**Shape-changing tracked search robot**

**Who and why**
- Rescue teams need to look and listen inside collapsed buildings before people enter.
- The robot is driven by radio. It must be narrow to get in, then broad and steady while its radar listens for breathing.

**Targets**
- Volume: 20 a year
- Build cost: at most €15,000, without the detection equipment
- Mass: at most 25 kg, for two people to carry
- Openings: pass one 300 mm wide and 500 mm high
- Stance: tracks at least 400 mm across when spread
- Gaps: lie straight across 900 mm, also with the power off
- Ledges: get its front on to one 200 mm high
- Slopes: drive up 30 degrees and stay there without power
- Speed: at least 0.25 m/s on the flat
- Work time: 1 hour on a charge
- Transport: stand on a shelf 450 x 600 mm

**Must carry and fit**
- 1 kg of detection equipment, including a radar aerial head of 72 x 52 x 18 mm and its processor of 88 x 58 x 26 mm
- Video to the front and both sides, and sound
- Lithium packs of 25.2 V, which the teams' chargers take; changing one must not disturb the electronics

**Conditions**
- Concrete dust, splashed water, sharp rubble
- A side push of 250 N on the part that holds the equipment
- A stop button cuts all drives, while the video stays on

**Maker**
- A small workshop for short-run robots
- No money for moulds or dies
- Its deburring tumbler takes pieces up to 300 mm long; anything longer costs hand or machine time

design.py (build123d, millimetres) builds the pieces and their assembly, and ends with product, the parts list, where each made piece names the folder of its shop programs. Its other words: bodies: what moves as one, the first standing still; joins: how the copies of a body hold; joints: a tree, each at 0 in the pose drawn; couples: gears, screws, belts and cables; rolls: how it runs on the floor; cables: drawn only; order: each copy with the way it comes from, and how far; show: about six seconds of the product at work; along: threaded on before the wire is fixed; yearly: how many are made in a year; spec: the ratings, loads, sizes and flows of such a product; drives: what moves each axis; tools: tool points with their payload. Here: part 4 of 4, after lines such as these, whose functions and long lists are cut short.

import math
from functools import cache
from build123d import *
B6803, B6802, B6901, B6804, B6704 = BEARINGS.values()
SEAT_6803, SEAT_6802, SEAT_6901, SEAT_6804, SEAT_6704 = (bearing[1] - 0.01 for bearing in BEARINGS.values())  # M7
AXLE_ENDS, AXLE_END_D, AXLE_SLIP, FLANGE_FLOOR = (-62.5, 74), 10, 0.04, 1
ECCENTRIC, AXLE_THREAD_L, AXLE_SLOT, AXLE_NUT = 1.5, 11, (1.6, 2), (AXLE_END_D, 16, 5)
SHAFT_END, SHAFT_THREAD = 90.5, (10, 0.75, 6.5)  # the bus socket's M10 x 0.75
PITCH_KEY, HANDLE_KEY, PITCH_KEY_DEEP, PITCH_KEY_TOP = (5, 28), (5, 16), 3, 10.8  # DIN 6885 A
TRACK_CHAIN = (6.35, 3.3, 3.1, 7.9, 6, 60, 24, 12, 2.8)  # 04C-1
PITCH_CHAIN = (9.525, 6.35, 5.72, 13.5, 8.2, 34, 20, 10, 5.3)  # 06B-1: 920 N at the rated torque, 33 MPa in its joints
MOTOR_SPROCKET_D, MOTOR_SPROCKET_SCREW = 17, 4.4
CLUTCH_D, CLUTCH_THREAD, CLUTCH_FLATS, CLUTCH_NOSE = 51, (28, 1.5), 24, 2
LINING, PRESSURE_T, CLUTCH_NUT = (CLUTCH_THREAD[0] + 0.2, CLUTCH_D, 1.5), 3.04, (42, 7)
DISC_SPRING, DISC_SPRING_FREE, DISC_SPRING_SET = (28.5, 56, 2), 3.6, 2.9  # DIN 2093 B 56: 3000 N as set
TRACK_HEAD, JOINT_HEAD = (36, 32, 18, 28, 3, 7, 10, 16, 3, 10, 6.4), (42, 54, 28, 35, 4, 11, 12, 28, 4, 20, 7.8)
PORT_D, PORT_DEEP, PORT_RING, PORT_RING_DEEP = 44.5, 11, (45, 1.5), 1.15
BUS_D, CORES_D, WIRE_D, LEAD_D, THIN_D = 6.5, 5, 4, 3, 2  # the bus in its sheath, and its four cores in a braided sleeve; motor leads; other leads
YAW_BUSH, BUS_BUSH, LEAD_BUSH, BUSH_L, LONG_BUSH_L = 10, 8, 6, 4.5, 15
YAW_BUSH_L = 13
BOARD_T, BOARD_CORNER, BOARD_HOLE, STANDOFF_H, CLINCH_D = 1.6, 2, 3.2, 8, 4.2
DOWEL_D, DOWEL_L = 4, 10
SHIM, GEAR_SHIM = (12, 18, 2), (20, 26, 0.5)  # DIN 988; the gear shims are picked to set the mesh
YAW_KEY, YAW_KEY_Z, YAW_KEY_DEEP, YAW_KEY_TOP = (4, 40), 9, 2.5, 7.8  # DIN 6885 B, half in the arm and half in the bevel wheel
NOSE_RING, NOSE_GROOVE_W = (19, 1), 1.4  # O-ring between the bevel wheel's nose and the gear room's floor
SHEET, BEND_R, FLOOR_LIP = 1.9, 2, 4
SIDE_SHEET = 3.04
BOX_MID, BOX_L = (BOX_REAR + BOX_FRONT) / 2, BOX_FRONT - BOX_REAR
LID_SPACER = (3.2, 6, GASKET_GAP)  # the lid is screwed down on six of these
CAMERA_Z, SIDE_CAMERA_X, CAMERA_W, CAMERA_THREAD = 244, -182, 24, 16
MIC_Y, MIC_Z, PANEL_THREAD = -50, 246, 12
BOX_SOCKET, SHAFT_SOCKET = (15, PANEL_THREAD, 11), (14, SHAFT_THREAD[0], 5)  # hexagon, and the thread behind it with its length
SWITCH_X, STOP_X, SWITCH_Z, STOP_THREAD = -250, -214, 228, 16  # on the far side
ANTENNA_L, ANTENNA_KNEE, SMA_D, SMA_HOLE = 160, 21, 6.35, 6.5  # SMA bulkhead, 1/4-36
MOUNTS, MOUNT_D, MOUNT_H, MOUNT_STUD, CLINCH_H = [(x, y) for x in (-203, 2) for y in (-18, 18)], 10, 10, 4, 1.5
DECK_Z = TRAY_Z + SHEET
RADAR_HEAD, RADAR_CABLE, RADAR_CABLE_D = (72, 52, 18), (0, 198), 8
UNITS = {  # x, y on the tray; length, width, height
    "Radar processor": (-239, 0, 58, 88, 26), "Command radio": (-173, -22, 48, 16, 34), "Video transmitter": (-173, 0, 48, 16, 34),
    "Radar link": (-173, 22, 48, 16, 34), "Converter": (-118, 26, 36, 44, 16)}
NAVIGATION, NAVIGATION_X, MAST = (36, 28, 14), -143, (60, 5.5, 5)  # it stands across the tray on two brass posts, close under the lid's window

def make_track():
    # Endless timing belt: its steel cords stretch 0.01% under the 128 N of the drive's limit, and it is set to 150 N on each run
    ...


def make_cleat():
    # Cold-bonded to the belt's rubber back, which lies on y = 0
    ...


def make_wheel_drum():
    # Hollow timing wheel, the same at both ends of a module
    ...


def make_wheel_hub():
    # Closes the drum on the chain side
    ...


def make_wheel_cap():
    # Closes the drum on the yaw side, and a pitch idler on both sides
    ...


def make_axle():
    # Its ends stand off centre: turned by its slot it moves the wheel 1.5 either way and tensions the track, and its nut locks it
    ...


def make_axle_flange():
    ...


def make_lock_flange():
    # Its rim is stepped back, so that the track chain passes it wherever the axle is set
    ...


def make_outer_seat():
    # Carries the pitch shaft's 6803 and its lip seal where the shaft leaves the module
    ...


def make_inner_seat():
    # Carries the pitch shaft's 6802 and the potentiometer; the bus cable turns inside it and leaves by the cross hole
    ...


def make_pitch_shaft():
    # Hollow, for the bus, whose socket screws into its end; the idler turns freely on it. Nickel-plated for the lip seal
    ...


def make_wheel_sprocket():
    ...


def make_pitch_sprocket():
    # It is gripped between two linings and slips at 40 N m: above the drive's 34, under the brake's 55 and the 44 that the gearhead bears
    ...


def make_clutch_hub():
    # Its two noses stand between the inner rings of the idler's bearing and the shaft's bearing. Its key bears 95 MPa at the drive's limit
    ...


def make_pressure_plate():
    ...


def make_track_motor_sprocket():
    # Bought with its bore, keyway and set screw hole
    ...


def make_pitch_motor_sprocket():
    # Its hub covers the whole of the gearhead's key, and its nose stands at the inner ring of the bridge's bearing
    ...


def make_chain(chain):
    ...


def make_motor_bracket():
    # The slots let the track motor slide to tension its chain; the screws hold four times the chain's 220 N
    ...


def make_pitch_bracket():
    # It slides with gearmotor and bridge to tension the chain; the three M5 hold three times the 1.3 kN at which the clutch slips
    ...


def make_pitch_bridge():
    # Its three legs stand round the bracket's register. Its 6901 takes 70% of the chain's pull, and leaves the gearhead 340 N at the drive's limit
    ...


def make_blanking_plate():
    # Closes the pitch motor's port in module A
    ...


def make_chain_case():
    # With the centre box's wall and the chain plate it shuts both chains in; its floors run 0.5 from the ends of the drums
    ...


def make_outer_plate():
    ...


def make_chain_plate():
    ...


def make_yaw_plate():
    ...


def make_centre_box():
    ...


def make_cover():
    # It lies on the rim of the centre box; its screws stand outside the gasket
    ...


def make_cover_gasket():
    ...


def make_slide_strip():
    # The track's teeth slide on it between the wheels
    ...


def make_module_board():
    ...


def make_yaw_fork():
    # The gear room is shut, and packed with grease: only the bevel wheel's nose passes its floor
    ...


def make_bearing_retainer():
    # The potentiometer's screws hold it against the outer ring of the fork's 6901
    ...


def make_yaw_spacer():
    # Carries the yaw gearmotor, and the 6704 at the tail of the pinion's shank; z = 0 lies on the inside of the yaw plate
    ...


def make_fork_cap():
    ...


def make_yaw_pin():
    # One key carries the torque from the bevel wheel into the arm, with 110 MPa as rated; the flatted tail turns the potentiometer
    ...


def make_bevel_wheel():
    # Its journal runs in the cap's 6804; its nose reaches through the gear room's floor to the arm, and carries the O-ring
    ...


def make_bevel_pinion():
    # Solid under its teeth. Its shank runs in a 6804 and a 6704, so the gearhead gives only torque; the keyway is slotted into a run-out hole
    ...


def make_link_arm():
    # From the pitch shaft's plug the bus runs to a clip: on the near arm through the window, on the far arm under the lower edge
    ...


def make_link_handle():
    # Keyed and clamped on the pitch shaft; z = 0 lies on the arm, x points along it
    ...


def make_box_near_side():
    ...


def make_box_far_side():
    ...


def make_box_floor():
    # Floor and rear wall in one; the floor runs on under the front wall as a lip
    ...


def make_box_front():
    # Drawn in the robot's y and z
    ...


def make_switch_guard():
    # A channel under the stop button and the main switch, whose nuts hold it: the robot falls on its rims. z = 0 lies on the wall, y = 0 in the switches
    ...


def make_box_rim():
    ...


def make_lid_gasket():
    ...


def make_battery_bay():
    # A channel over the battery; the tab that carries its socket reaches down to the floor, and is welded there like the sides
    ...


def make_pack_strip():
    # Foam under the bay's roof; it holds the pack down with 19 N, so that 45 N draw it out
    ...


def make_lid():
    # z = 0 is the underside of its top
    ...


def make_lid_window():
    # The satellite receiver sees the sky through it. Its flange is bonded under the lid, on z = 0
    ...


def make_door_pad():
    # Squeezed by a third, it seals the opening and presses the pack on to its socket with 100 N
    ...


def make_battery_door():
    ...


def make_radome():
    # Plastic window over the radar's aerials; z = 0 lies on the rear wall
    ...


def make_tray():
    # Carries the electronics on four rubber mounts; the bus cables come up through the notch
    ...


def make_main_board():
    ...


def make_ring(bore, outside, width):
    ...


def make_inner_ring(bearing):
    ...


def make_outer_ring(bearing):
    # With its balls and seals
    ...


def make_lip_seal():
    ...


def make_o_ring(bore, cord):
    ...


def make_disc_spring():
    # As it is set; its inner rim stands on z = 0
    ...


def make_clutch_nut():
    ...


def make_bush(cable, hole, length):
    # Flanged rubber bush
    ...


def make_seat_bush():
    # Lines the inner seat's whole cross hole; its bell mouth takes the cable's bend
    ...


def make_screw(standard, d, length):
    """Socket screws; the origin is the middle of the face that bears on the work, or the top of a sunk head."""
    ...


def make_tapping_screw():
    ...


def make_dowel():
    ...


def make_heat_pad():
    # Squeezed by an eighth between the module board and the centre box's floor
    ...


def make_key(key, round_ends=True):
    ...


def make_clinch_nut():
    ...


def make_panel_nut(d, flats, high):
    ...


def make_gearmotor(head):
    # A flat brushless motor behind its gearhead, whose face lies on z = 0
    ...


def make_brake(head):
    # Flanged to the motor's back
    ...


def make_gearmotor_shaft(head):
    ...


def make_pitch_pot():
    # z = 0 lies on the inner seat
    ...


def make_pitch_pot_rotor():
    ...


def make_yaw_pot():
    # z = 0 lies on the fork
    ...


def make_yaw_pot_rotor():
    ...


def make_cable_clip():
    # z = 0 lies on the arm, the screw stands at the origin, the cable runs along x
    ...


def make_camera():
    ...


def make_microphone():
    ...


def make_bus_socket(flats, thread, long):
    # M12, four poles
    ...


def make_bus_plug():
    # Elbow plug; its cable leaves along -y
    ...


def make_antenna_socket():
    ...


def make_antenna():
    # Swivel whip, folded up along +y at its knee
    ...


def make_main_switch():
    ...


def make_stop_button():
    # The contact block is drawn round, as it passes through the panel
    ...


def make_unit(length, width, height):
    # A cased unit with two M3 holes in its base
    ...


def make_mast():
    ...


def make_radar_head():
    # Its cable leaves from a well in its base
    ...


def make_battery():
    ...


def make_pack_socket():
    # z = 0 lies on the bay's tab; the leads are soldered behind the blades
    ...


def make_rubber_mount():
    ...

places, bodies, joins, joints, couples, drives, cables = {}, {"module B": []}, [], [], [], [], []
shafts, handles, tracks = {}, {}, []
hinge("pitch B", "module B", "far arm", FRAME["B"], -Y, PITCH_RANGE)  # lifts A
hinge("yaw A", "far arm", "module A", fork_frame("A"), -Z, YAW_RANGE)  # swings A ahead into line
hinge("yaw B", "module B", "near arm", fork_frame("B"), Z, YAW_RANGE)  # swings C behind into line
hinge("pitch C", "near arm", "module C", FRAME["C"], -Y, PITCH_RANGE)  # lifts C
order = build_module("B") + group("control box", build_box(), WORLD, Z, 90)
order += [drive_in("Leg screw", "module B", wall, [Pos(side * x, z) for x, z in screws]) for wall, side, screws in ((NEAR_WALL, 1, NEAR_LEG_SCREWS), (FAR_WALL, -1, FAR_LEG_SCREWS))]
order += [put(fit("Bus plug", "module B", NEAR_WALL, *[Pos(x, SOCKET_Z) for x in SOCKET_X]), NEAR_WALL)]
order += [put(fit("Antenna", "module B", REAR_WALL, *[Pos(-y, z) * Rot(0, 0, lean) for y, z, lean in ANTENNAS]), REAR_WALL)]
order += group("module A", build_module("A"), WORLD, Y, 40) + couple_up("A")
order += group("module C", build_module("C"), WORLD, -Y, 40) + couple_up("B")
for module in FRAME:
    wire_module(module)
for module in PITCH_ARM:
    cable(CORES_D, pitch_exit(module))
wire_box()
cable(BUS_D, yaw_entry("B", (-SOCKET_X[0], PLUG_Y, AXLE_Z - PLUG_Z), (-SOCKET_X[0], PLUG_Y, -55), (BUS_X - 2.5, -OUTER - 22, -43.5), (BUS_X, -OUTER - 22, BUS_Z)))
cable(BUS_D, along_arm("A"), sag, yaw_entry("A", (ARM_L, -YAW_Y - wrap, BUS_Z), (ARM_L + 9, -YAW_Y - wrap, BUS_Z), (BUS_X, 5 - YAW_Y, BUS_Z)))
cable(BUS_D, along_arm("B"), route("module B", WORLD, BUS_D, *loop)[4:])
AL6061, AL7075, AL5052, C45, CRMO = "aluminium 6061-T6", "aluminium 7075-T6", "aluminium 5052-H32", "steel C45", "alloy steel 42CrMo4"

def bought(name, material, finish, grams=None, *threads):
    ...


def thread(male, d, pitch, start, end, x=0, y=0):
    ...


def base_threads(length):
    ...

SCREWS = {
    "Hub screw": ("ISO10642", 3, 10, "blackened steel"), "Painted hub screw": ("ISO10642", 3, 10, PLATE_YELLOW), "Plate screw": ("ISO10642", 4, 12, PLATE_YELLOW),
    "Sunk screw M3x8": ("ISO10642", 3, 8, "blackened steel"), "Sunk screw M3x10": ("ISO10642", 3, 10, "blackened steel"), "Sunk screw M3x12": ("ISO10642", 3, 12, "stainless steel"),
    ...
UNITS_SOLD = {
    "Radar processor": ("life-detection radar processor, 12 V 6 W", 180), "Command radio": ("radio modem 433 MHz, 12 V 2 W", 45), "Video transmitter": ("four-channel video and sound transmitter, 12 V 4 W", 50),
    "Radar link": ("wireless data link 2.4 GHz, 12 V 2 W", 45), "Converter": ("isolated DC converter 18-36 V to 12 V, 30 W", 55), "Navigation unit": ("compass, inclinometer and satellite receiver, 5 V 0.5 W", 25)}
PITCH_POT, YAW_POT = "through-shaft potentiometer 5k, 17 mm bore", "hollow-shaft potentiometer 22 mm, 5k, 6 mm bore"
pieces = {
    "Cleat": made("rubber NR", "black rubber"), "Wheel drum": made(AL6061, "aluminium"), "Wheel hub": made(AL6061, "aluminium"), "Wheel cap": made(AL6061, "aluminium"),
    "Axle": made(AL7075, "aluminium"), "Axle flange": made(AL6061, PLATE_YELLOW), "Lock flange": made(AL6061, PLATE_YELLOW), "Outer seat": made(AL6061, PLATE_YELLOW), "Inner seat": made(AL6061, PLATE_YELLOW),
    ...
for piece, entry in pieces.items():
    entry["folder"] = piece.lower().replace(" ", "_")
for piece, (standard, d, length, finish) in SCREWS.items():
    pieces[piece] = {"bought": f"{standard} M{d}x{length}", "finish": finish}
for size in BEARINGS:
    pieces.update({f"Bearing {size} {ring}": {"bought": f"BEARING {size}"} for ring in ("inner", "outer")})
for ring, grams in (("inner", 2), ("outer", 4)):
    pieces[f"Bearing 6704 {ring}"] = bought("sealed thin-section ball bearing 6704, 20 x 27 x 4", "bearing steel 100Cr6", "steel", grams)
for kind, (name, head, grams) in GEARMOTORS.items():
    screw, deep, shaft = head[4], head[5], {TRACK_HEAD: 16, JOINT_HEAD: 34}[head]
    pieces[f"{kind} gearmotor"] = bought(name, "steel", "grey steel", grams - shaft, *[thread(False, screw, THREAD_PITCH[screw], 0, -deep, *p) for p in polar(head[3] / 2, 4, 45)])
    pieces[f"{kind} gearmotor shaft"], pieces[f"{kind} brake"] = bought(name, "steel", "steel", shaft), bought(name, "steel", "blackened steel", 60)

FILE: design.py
for piece, (name, grams) in UNITS_SOLD.items():
    pieces[piece] = bought(name, "aluminium" if piece in UNITS else "ABS", "dark grey paint", grams, *base_threads(UNITS[piece][2] if piece in UNITS else NAVIGATION[0]))
pieces.update({
    "Track": bought("endless timing belt T10, 82 teeth, 130 wide, with steel cords, K6 guide and rubber back", "rubber", "black rubber"),
    "Track chain": bought("roller chain 04C, closed with a joining link, 60 links", "steel", "steel", 54), "Pitch chain": bought("roller chain 06B-1, simplex, 34 pitches", "steel", "steel", 130),
    "Track motor sprocket": bought("sprocket 04C-1, 12 teeth, bore 10, keyway 3", C45, "steel", None, {**thread(False, 3, 0.5, 0, 0), "from": [0, 8, MOTOR_SPROCKET_SCREW], "to": [0, TRACK_HEAD[6] / 2, MOTOR_SPROCKET_SCREW]}),
    "Clutch lining": bought("friction lining for a slip clutch, 28.2 x 51 x 1.5, friction 0.33", "phenolic laminate", "brown plastic"),
    "Disc spring": bought(f"disc spring DIN 2093 B 56, 56 x 28.5 x 2, {DISC_SPRING_FREE} high when free", "spring steel", "blackened steel"),
    "Clutch nut": bought("slotted nut DIN 70852 M28x1.5, with locking insert", "steel", "blackened steel", None, thread(False, *CLUTCH_THREAD, 0, CLUTCH_NUT[1])),
    # From a gear cutter. At the rated 18 N m the teeth bear 480 MPa at the root; case-hardened 16MnCr5 lasts at 600 under reversing load (ISO 6336-5)
    "Bevel wheel": bought("case-hardened bevel gear with journal, 60 HRC, module 1.5, 24 teeth, bore 12, keyway 4", "case-hardening steel 16MnCr5", "steel"),
    "Bevel pinion": bought("case-hardened bevel pinion shaft, 60 HRC, module 1.5, 16 teeth, shank 20, bore 12, keyway 4", "case-hardening steel 16MnCr5", "steel"),
    "Pitch potentiometer": bought(PITCH_POT, "PBT", "blue plastic", 12), "Pitch potentiometer rotor": bought(PITCH_POT, "PBT", "white plastic", 2),
    "Yaw potentiometer": bought(YAW_POT, "brass", "nickel plated", 11), "Yaw potentiometer rotor": bought(YAW_POT, "PBT", "white plastic", 1),
    "Pitch key": bought("parallel key DIN6885 A 5 x 5 x 28, steel C45", C45, "steel"), "Handle key": bought("parallel key DIN6885 A 5 x 5 x 16, steel C45", C45, "steel"),
    "Yaw key": bought("parallel key DIN6885 B 4 x 4 x 40, steel C45", C45, "steel"),
    "Shim": bought("shim ring 12 x 18 x 2, steel, DIN 988", "steel", "steel"), "Gear shim": bought("shim ring 20 x 26 x 0.5, steel, DIN 988", "steel", "steel"),
    "Lid spacer": bought("spacer ring 3.2 x 6 x 1, stainless", "stainless steel 304", "stainless steel"), "Axle nut": {"bought": f"ISO4035 M{AXLE_END_D}", "finish": "stainless steel"},
    "Dowel": {"bought": f"ISO2338 {DOWEL_D}x{DOWEL_L}"},
    "Lip seal": bought("rotary shaft seal 17 x 23 x 3, NBR", "rubber NBR", "black rubber"), "Port O-ring": {"bought": "ORING 45x1.5"}, "Nose O-ring": {"bought": "ORING 19x1"},
    "Bus bush": bought("rubber cable bush 5 x 8", "rubber NBR", "black rubber"), "Seat bush": bought("bell-mouthed rubber cable bush 5 x 10", "rubber NBR", "black rubber"),
    "Long bus bush": bought("rubber cable bush 5 x 8, 15 long", "rubber NBR", "black rubber"), "Long lead bush": bought("rubber cable bush 3 x 6, 15 long", "rubber NBR", "black rubber"),
    "Yaw bush": bought("rubber cable bush 6.5 x 10, 13 long", "rubber NBR", "black rubber"),
    "Blind bus bush": bought("rubber hole plug 8", "rubber NBR", "black rubber"), "Blind lead bush": bought("rubber hole plug 6", "rubber NBR", "black rubber"),
    "Thermal pad": bought("self-adhesive silicone thermal gap pad 20 x 20 x 6.35, 5 W/mK", "silicone", "grey rubber", 7),
    "Cable clip": bought("P-clip 6.5 mm, band 8 wide, stainless, M3", "stainless steel 304", "stainless steel"),
    "Standoff": {"bought": f"STANDOFF M3x{STANDOFF_H}"}, "Clinch nut": {"bought": "CLINCH M3"}, "Tapping screw": {"bought": "TAPPING 2.9x9.5"},
    "Mast": bought("hexagon standoff M3 x 60, male and female, brass", "brass", "brass", None, thread(False, 3, 0.5, 0, 7), thread(True, 3, 0.5, MAST[0], MAST[0] + MAST[2])),
    "Rubber mount": bought("vibration mount 10 x 10, M3 x 4 stud and tapped hole", "steel and rubber", "black rubber", 3, thread(True, 3, 0.5, 0, -MOUNT_STUD), thread(False, 3, 0.5, MOUNT_H, MOUNT_H - 5)),
    "Panel nut M12": bought("thin panel nut M12x1, hexagon 14, 2 thick, brass", "brass", "nickel plated", None, thread(False, PANEL_THREAD, 1, 0, 2)),
    "Panel nut M16": bought("thin panel nut M16x1, hexagon 19, 2.5 thick, brass", "brass", "nickel plated", None, thread(False, CAMERA_THREAD, 1, 0, 2.5)),
    "Camera": bought("miniature video camera 24 x 24, 12 V 1 W", "aluminium", "black paint", 18, thread(True, CAMERA_THREAD, 1, 0, -20)),
    "Microphone": bought("panel microphone with amplifier, 12 V", "brass", "brass", 14, thread(True, PANEL_THREAD, 1, 0, -16)),
    "Bus socket": bought("M12 T-coded panel connector, 4 poles, 12 A", "brass", "nickel plated", 12, thread(True, PANEL_THREAD, 1, 0, -BOX_SOCKET[2]), thread(True, PANEL_THREAD, 1, 2, 8)),
    "Shaft socket": bought("M12 T-coded screw-in connector M10x0.75, 4 poles, 12 A", "brass", "nickel plated", 10, thread(True, *SHAFT_THREAD[:2], 0, -SHAFT_SOCKET[2]), thread(True, PANEL_THREAD, 1, 2, 8)),
    "Bus plug": bought("M12 T-coded elbow plug, 4 poles, 12 A", "zinc", "nickel plated", 20, thread(False, PANEL_THREAD, 1, 2.5, 8)),
    "Antenna socket": bought("SMA bulkhead socket", "brass", "gold", 4, thread(True, SMA_D, 0.706, -SHEET, 7.5)),
    "Antenna nut": bought("SMA bulkhead nut 1/4-36", "brass", "gold", None, thread(False, SMA_D, 0.706, 0, 2)),
    "Antenna": bought("swivel whip antenna with SMA plug", "ABS", "black plastic", 18, thread(False, SMA_D, 0.706, 2.5, 7.5)),
    "Main switch": bought("toggle switch M12, on-off, 20 A 30 V DC", "brass and plastic", "nickel plated", 26, thread(True, PANEL_THREAD, 1, -SIDE_SHEET, 12 - SIDE_SHEET)),
    "Stop button": bought("emergency stop button 16 mm, 30 mm head, twist release, 1 NC with positive opening, 3 A", "PA6", "red plastic", 16, thread(True, STOP_THREAD, 1, 0, -10)),
    "Radar head": bought("ultra-wideband radar aerial head, 12 V", "PC", "grey plastic", 90, *base_threads(RADAR_HEAD[0])),
    "Pack socket": bought("self-aligning blade connector for a battery pack, 2 poles, 30 A", "PA6 and brass", "black plastic", 10),
    "Battery": bought("lithium-ion battery pack 7S3P, 25.2 V 10 Ah 20 A, with protection board, thermistor, fuse and grip", "PVC and cells", "blue plastic", 1130)})

if __name__ == "__main__":
    assembly = Compound(children=[
        *[place * make_track() for place in places["Track"]],  # Track
        *[place * make_cleat() for place in places["Cleat"]],  # Cleat
        *[place * make_wheel_drum() for place in places["Wheel drum"]],  # Wheel drum
        *[place * make_wheel_hub() for place in places["Wheel hub"]],  # Wheel hub
        *[place * make_wheel_cap() for place in places["Wheel cap"]],  # Wheel cap
        *[place * make_axle() for place in places["Axle"]],  # Axle
        *[place * make_axle_flange() for place in places["Axle flange"]],  # Axle flange
        *[place * make_lock_flange() for place in places["Lock flange"]],  # Lock flange
        *[place * make_outer_seat() for place in places["Outer seat"]],  # Outer seat
        *[place * make_inner_seat() for place in places["Inner seat"]],  # Inner seat
        *[place * make_pitch_shaft() for place in places["Pitch shaft"]],  # Pitch shaft
        *[place * make_wheel_sprocket() for place in places["Wheel sprocket"]],  # Wheel sprocket
        *[place * make_pitch_sprocket() for place in places["Pitch sprocket"]],  # Pitch sprocket
        *[place * make_clutch_hub() for place in places["Clutch hub"]],  # Clutch hub
        *[place * make_pressure_plate() for place in places["Pressure plate"]],  # Pressure plate
        *[place * make_ring(*LINING) for place in places["Clutch lining"]],  # Clutch lining
        *[place * make_disc_spring() for place in places["Disc spring"]],  # Disc spring
        *[place * make_clutch_nut() for place in places["Clutch nut"]],  # Clutch nut
        *[place * make_motor_bracket() for place in places["Motor bracket"]],  # Motor bracket
        *[place * make_pitch_bracket() for place in places["Pitch bracket"]],  # Pitch bracket
        *[place * make_pitch_bridge() for place in places["Pitch bridge"]],  # Pitch bridge
        *[place * make_blanking_plate() for place in places["Blanking plate"]],  # Blanking plate
        *[place * make_chain_case() for place in places["Chain case"]],  # Chain case
        *[place * make_outer_plate() for place in places["Outer plate"]],  # Outer plate
        *[place * make_chain_plate() for place in places["Chain plate"]],  # Chain plate
        *[place * make_yaw_plate() for place in places["Yaw plate"]],  # Yaw plate
        *[place * make_centre_box() for place in places["Centre box"]],  # Centre box
        *[place * make_cover() for place in places["Cover"]],  # Cover
        *[place * make_cover_gasket() for place in places["Cover gasket"]],  # Cover gasket
        *[place * make_slide_strip() for place in places["Slide strip"]],  # Slide strip
        *[place * make_module_board() for place in places["Module board"]],  # Module board
        *[place * make_main_board() for place in places["Main board"]],  # Main board
        *[place * make_yaw_fork() for place in places["Yaw fork"]],  # Yaw fork
        *[place * make_fork_cap() for place in places["Fork cap"]],  # Fork cap
        *[place * make_bearing_retainer() for place in places["Bearing retainer"]],  # Bearing retainer
        *[place * make_yaw_spacer() for place in places["Yaw spacer"]],  # Yaw spacer
        *[place * make_yaw_pin() for place in places["Yaw pin"]],  # Yaw pin
        *[place * make_link_arm() for place in places["Link arm"]],  # Link arm
        *[place * make_link_handle() for place in places["Link handle"]],  # Link handle
        *[place * make_box_near_side() for place in places["Box near side"]],  # Box near side
        *[place * make_box_far_side() for place in places["Box far side"]],  # Box far side
        *[place * make_box_floor() for place in places["Box floor"]],  # Box floor
        *[place * make_box_front() for place in places["Box front"]],  # Box front
        *[place * make_box_rim() for place in places["Box rim"]],  # Box rim
        *[place * make_battery_bay() for place in places["Battery bay"]],  # Battery bay
        *[place * make_switch_guard() for place in places["Switch guard"]],  # Switch guard
        *[place * make_lid() for place in places["Lid"]],  # Lid
        *[place * make_lid_window() for place in places["Lid window"]],  # Lid window
        *[place * make_lid_gasket() for place in places["Lid gasket"]],  # Lid gasket
        *[place * make_battery_door() for place in places["Battery door"]],  # Battery door
        *[place * make_door_pad() for place in places["Door pad"]],  # Door pad
        *[place * make_pack_strip() for place in places["Pack strip"]],  # Pack strip
        *[place * make_radome() for place in places["Radome"]],  # Radome
        *[place * make_tray() for place in places["Tray"]],  # Tray
        *[place * make_screw(*SCREWS["Hub screw"][:3]) for place in places["Hub screw"]],  # Hub screw
        *[place * make_screw(*SCREWS["Painted hub screw"][:3]) for place in places["Painted hub screw"]],  # Painted hub screw
        *[place * make_screw(*SCREWS["Plate screw"][:3]) for place in places["Plate screw"]],  # Plate screw
        *[place * make_screw(*SCREWS["Sunk screw M3x8"][:3]) for place in places["Sunk screw M3x8"]],  # Sunk screw M3x8
        *[place * make_screw(*SCREWS["Sunk screw M3x10"][:3]) for place in places["Sunk screw M3x10"]],  # Sunk screw M3x10
        *[place * make_screw(*SCREWS["Sunk screw M3x12"][:3]) for place in places["Sunk screw M3x12"]],  # Sunk screw M3x12
        *[place * make_screw(*SCREWS["Sunk screw M4x16"][:3]) for place in places["Sunk screw M4x16"]],  # Sunk screw M4x16
        *[place * make_screw(*SCREWS["Sunk screw M4x30"][:3]) for place in places["Sunk screw M4x30"]],  # Sunk screw M4x30
        *[place * make_screw(*SCREWS["Painted screw M3x8"][:3]) for place in places["Painted screw M3x8"]],  # Painted screw M3x8
        *[place * make_screw(*SCREWS["Painted screw M3x12"][:3]) for place in places["Painted screw M3x12"]],  # Painted screw M3x12
        *[place * make_screw(*SCREWS["Button screw M3x6"][:3]) for place in places["Button screw M3x6"]],  # Button screw M3x6
        *[place * make_screw(*SCREWS["Button screw M3x8"][:3]) for place in places["Button screw M3x8"]],  # Button screw M3x8
        *[place * make_screw(*SCREWS["Button screw M3x12"][:3]) for place in places["Button screw M3x12"]],  # Button screw M3x12
        *[place * make_screw(*SCREWS["Button screw M5x10"][:3]) for place in places["Button screw M5x10"]],  # Button screw M5x10
        *[place * make_screw(*SCREWS["Clip screw"][:3]) for place in places["Clip screw"]],  # Clip screw
        *[place * make_screw(*SCREWS["Lid screw"][:3]) for place in places["Lid screw"]],  # Lid screw
        *[place * make_screw(*SCREWS["Leg screw"][:3]) for place in places["Leg screw"]],  # Leg screw
        *[place * make_screw(*SCREWS["Cap screw M4x16"][:3]) for place in places["Cap screw M4x16"]],  # Cap screw M4x16
        *[place * make_screw(*SCREWS["Cap screw M5x35"][:3]) for place in places["Cap screw M5x35"]],  # Cap screw M5x35
        *[place * make_screw(*SCREWS["Cap screw M6x20"][:3]) for place in places["Cap screw M6x20"]],  # Cap screw M6x20
        *[place * make_screw(*SCREWS["Set screw"][:3]) for place in places["Set screw"]],  # Set screw
        *[place * make_panel_nut(*AXLE_NUT) for place in places["Axle nut"]],  # Axle nut
        *[place * make_inner_ring(B6803) for place in places["Bearing 6803 inner"]],  # Bearing 6803 inner
        *[place * make_outer_ring(B6803) for place in places["Bearing 6803 outer"]],  # Bearing 6803 outer
        *[place * make_inner_ring(B6802) for place in places["Bearing 6802 inner"]],  # Bearing 6802 inner
        *[place * make_outer_ring(B6802) for place in places["Bearing 6802 outer"]],  # Bearing 6802 outer
        *[place * make_inner_ring(B6901) for place in places["Bearing 6901 inner"]],  # Bearing 6901 inner
        *[place * make_outer_ring(B6901) for place in places["Bearing 6901 outer"]],  # Bearing 6901 outer
        *[place * make_inner_ring(B6804) for place in places["Bearing 6804 inner"]],  # Bearing 6804 inner
        *[place * make_outer_ring(B6804) for place in places["Bearing 6804 outer"]],  # Bearing 6804 outer
        *[place * make_inner_ring(B6704) for place in places["Bearing 6704 inner"]],  # Bearing 6704 inner
        *[place * make_outer_ring(B6704) for place in places["Bearing 6704 outer"]],  # Bearing 6704 outer
        *[place * make_gearmotor(TRACK_HEAD) for place in places["Track gearmotor"]],  # Track gearmotor
        *[place * make_gearmotor_shaft(TRACK_HEAD) for place in places["Track gearmotor shaft"]],  # Track gearmotor shaft
        *[place * make_gearmotor(JOINT_HEAD) for place in places["Pitch gearmotor"]],  # Pitch gearmotor
        *[place * make_gearmotor_shaft(JOINT_HEAD) for place in places["Pitch gearmotor shaft"]],  # Pitch gearmotor shaft
        *[place * make_gearmotor(JOINT_HEAD) for place in places["Yaw gearmotor"]],  # Yaw gearmotor
        *[place * make_gearmotor_shaft(JOINT_HEAD) for place in places["Yaw gearmotor shaft"]],  # Yaw gearmotor shaft
        *[place * make_unit(*UNITS["Radar processor"][2:]) for place in places["Radar processor"]],  # Radar processor
        *[place * make_unit(*UNITS["Command radio"][2:]) for place in places["Command radio"]],  # Command radio
        *[place * make_unit(*UNITS["Video transmitter"][2:]) for place in places["Video transmitter"]],  # Video transmitter
        *[place * make_unit(*UNITS["Radar link"][2:]) for place in places["Radar link"]],  # Radar link
        *[place * make_unit(*UNITS["Converter"][2:]) for place in places["Converter"]],  # Converter
        *[place * make_unit(*NAVIGATION) for place in places["Navigation unit"]],  # Navigation unit
        *[place * make_mast() for place in places["Mast"]],  # Mast
        *[place * make_brake(JOINT_HEAD) for place in places["Pitch brake"]],  # Pitch brake
        *[place * make_brake(TRACK_HEAD) for place in places["Track brake"]],  # Track brake
        *[place * make_brake(JOINT_HEAD) for place in places["Yaw brake"]],  # Yaw brake
        *[place * make_chain(TRACK_CHAIN) for place in places["Track chain"]],  # Track chain
        *[place * make_chain(PITCH_CHAIN) for place in places["Pitch chain"]],  # Pitch chain
        *[place * make_track_motor_sprocket() for place in places["Track motor sprocket"]],  # Track motor sprocket
        *[place * make_pitch_motor_sprocket() for place in places["Pitch motor sprocket"]],  # Pitch motor sprocket
        *[place * make_bevel_wheel() for place in places["Bevel wheel"]],  # Bevel wheel
        *[place * make_bevel_pinion() for place in places["Bevel pinion"]],  # Bevel pinion
        *[place * make_pitch_pot() for place in places["Pitch potentiometer"]],  # Pitch potentiometer
        *[place * make_pitch_pot_rotor() for place in places["Pitch potentiometer rotor"]],  # Pitch potentiometer rotor
        *[place * make_yaw_pot() for place in places["Yaw potentiometer"]],  # Yaw potentiometer
        *[place * make_yaw_pot_rotor() for place in places["Yaw potentiometer rotor"]],  # Yaw potentiometer rotor
        *[place * make_key(PITCH_KEY) for place in places["Pitch key"]],  # Pitch key
        *[place * make_key(HANDLE_KEY) for place in places["Handle key"]],  # Handle key
        *[place * make_key(YAW_KEY, False) for place in places["Yaw key"]],  # Yaw key
        *[place * make_ring(*SHIM) for place in places["Shim"]],  # Shim
        *[place * make_ring(*GEAR_SHIM) for place in places["Gear shim"]],  # Gear shim
        *[place * make_ring(*LID_SPACER) for place in places["Lid spacer"]],  # Lid spacer
        *[place * make_dowel() for place in places["Dowel"]],  # Dowel
        *[place * make_lip_seal() for place in places["Lip seal"]],  # Lip seal
        *[place * make_o_ring(*PORT_RING) for place in places["Port O-ring"]],  # Port O-ring
        *[place * make_o_ring(*NOSE_RING) for place in places["Nose O-ring"]],  # Nose O-ring
        *[place * make_bush(CORES_D, BUS_BUSH, BUSH_L) for place in places["Bus bush"]],  # Bus bush
        *[place * make_seat_bush() for place in places["Seat bush"]],  # Seat bush
        *[place * make_bush(CORES_D, BUS_BUSH, LONG_BUSH_L) for place in places["Long bus bush"]],  # Long bus bush
        *[place * make_bush(BUS_D, YAW_BUSH, YAW_BUSH_L) for place in places["Yaw bush"]],  # Yaw bush
        *[place * make_bush(LEAD_D, LEAD_BUSH, LONG_BUSH_L) for place in places["Long lead bush"]],  # Long lead bush
        *[place * make_bush(0, BUS_BUSH, BUSH_L) for place in places["Blind bus bush"]],  # Blind bus bush
        *[place * make_bush(0, LEAD_BUSH, BUSH_L) for place in places["Blind lead bush"]],  # Blind lead bush
        *[place * make_heat_pad() for place in places["Thermal pad"]],  # Thermal pad
        *[place * make_cable_clip() for place in places["Cable clip"]],  # Cable clip
        *[place * make_ring(3, CLINCH_D, STANDOFF_H) for place in places["Standoff"]],  # Standoff
        *[place * make_clinch_nut() for place in places["Clinch nut"]],  # Clinch nut
        *[place * make_tapping_screw() for place in places["Tapping screw"]],  # Tapping screw
        *[place * make_rubber_mount() for place in places["Rubber mount"]],  # Rubber mount
        *[place * make_panel_nut(PANEL_THREAD, 14, 2) for place in places["Panel nut M12"]],  # Panel nut M12
        *[place * make_panel_nut(CAMERA_THREAD, 19, 2.5) for place in places["Panel nut M16"]],  # Panel nut M16
        *[place * make_camera() for place in places["Camera"]],  # Camera
        *[place * make_microphone() for place in places["Microphone"]],  # Microphone
        *[place * make_bus_socket(*BOX_SOCKET) for place in places["Bus socket"]],  # Bus socket
        *[place * make_bus_socket(*SHAFT_SOCKET) for place in places["Shaft socket"]],  # Shaft socket
        *[place * make_bus_plug() for place in places["Bus plug"]],  # Bus plug
        *[place * make_antenna_socket() for place in places["Antenna socket"]],  # Antenna socket
        *[place * make_panel_nut(SMA_D, 8, 2) for place in places["Antenna nut"]],  # Antenna nut
        *[place * make_antenna() for place in places["Antenna"]],  # Antenna
        *[place * make_main_switch() for place in places["Main switch"]],  # Main switch
        *[place * make_stop_button() for place in places["Stop button"]],  # Stop button
        *[place * make_radar_head() for place in places["Radar head"]],  # Radar head
        *[place * make_pack_socket() for place in places["Pack socket"]],  # Pack socket
        *[place * make_battery() for place in places["Battery"]],  # Battery
    ])

product = {
    "name": "Shape-shifting search robot",
    "yearly": 20,
    "pieces": pieces,
    "bodies": bodies,
    "joins": joins,
    "joints": joints,
    "couples": couples,
    "drives": drives,
    "tools": [{"on": "Tray-1", "at": [BOX_MID, 0, DECK_Z], "payload_kg": 1}],
    "rolls": {"along": [1, 0, 0], "wheels": tracks},
    # Supply rails
    #   25.2 V, 16 A    battery > pack socket > main switch > 20 A fuse on the main board (two 2.5 mm2 wires)
    #   25.2 V, 14 A    motor rail behind relays K1 and K2 in series > a fuse for each bus > bus cables > module boards: 9.5 A to B and A (10 A fuse), 4.4 A to C (5 A fuse)
    #                   The bus is 2 x 1 mm2 and a CAN pair of 0.25 mm2; its plugs bear 12 A, and each module comes off at one of them
    #   25.2 V, 1.5 A   3 A fuse > stop button and relay coils, converter, and the main board's regulator
    #   12 V, 2.5 A     converter > main board > radar processor, radar link, command radio, video transmitter; that feeds the cameras and the microphone
    #   5 V, 0.5 A      a step-down regulator on each board, for its controller, the Hall sensors, the potentiometers and the navigation unit
    # Loads (rated / limit) and inputs; all modules have the same board, so A's pitch sockets and C's yaw sockets stay empty
    #   track motor, 2.0 / 2.4 A, Hall encoder and brake    driver U4 (8 A, 0.1 ohm) and switch Q1 of the module board, by the track lead
    #   pitch motor, 2.4 / 2.95 A, Hall encoder and brake   driver U5 and switch Q2, by the pitch lead
    #   yaw motor, 2.1 / 2.35 A, Hall encoder and brake     driver U6 and switch Q3, by the yaw lead
    #   pitch and yaw potentiometers                        analogue inputs of the module board, by the angle leads
    #   stop button                                         in series with both relays' coils, by the stop lead: it cuts all seven drives, their brakes close, and the video stays on
    "cables": cables,
    "order": order,
    "show": [
        {"move": {"roll": 250}, "seconds": 1.2},
        {"move": {"pitch B": 50, "pitch C": 90}, "seconds": 0.9},
        {"move": {"pitch B": 20, "yaw B": 150}, "seconds": 1.1},  # C is lifted before it swings, so that its track doesn't scrub
        {"move": {"yaw A": 180}, "seconds": 1.1},  # A swings lifted too, to raise its cable loop; C waits short of the line and balances it
        {"move": {"pitch B": 0, "yaw B": 180}, "seconds": 0.6},
        {"move": {"pitch C": 0}, "seconds": 0.7},
        {"move": {"pitch B": 35, "roll": 450}, "seconds": 1.2}],
    "spec": {
        "grams": 20000,
        "volts": 25.2,
        "loads": [{"joint": drive["joint"], "newton_metres": drive["rated"]} for drive in drives]},
}
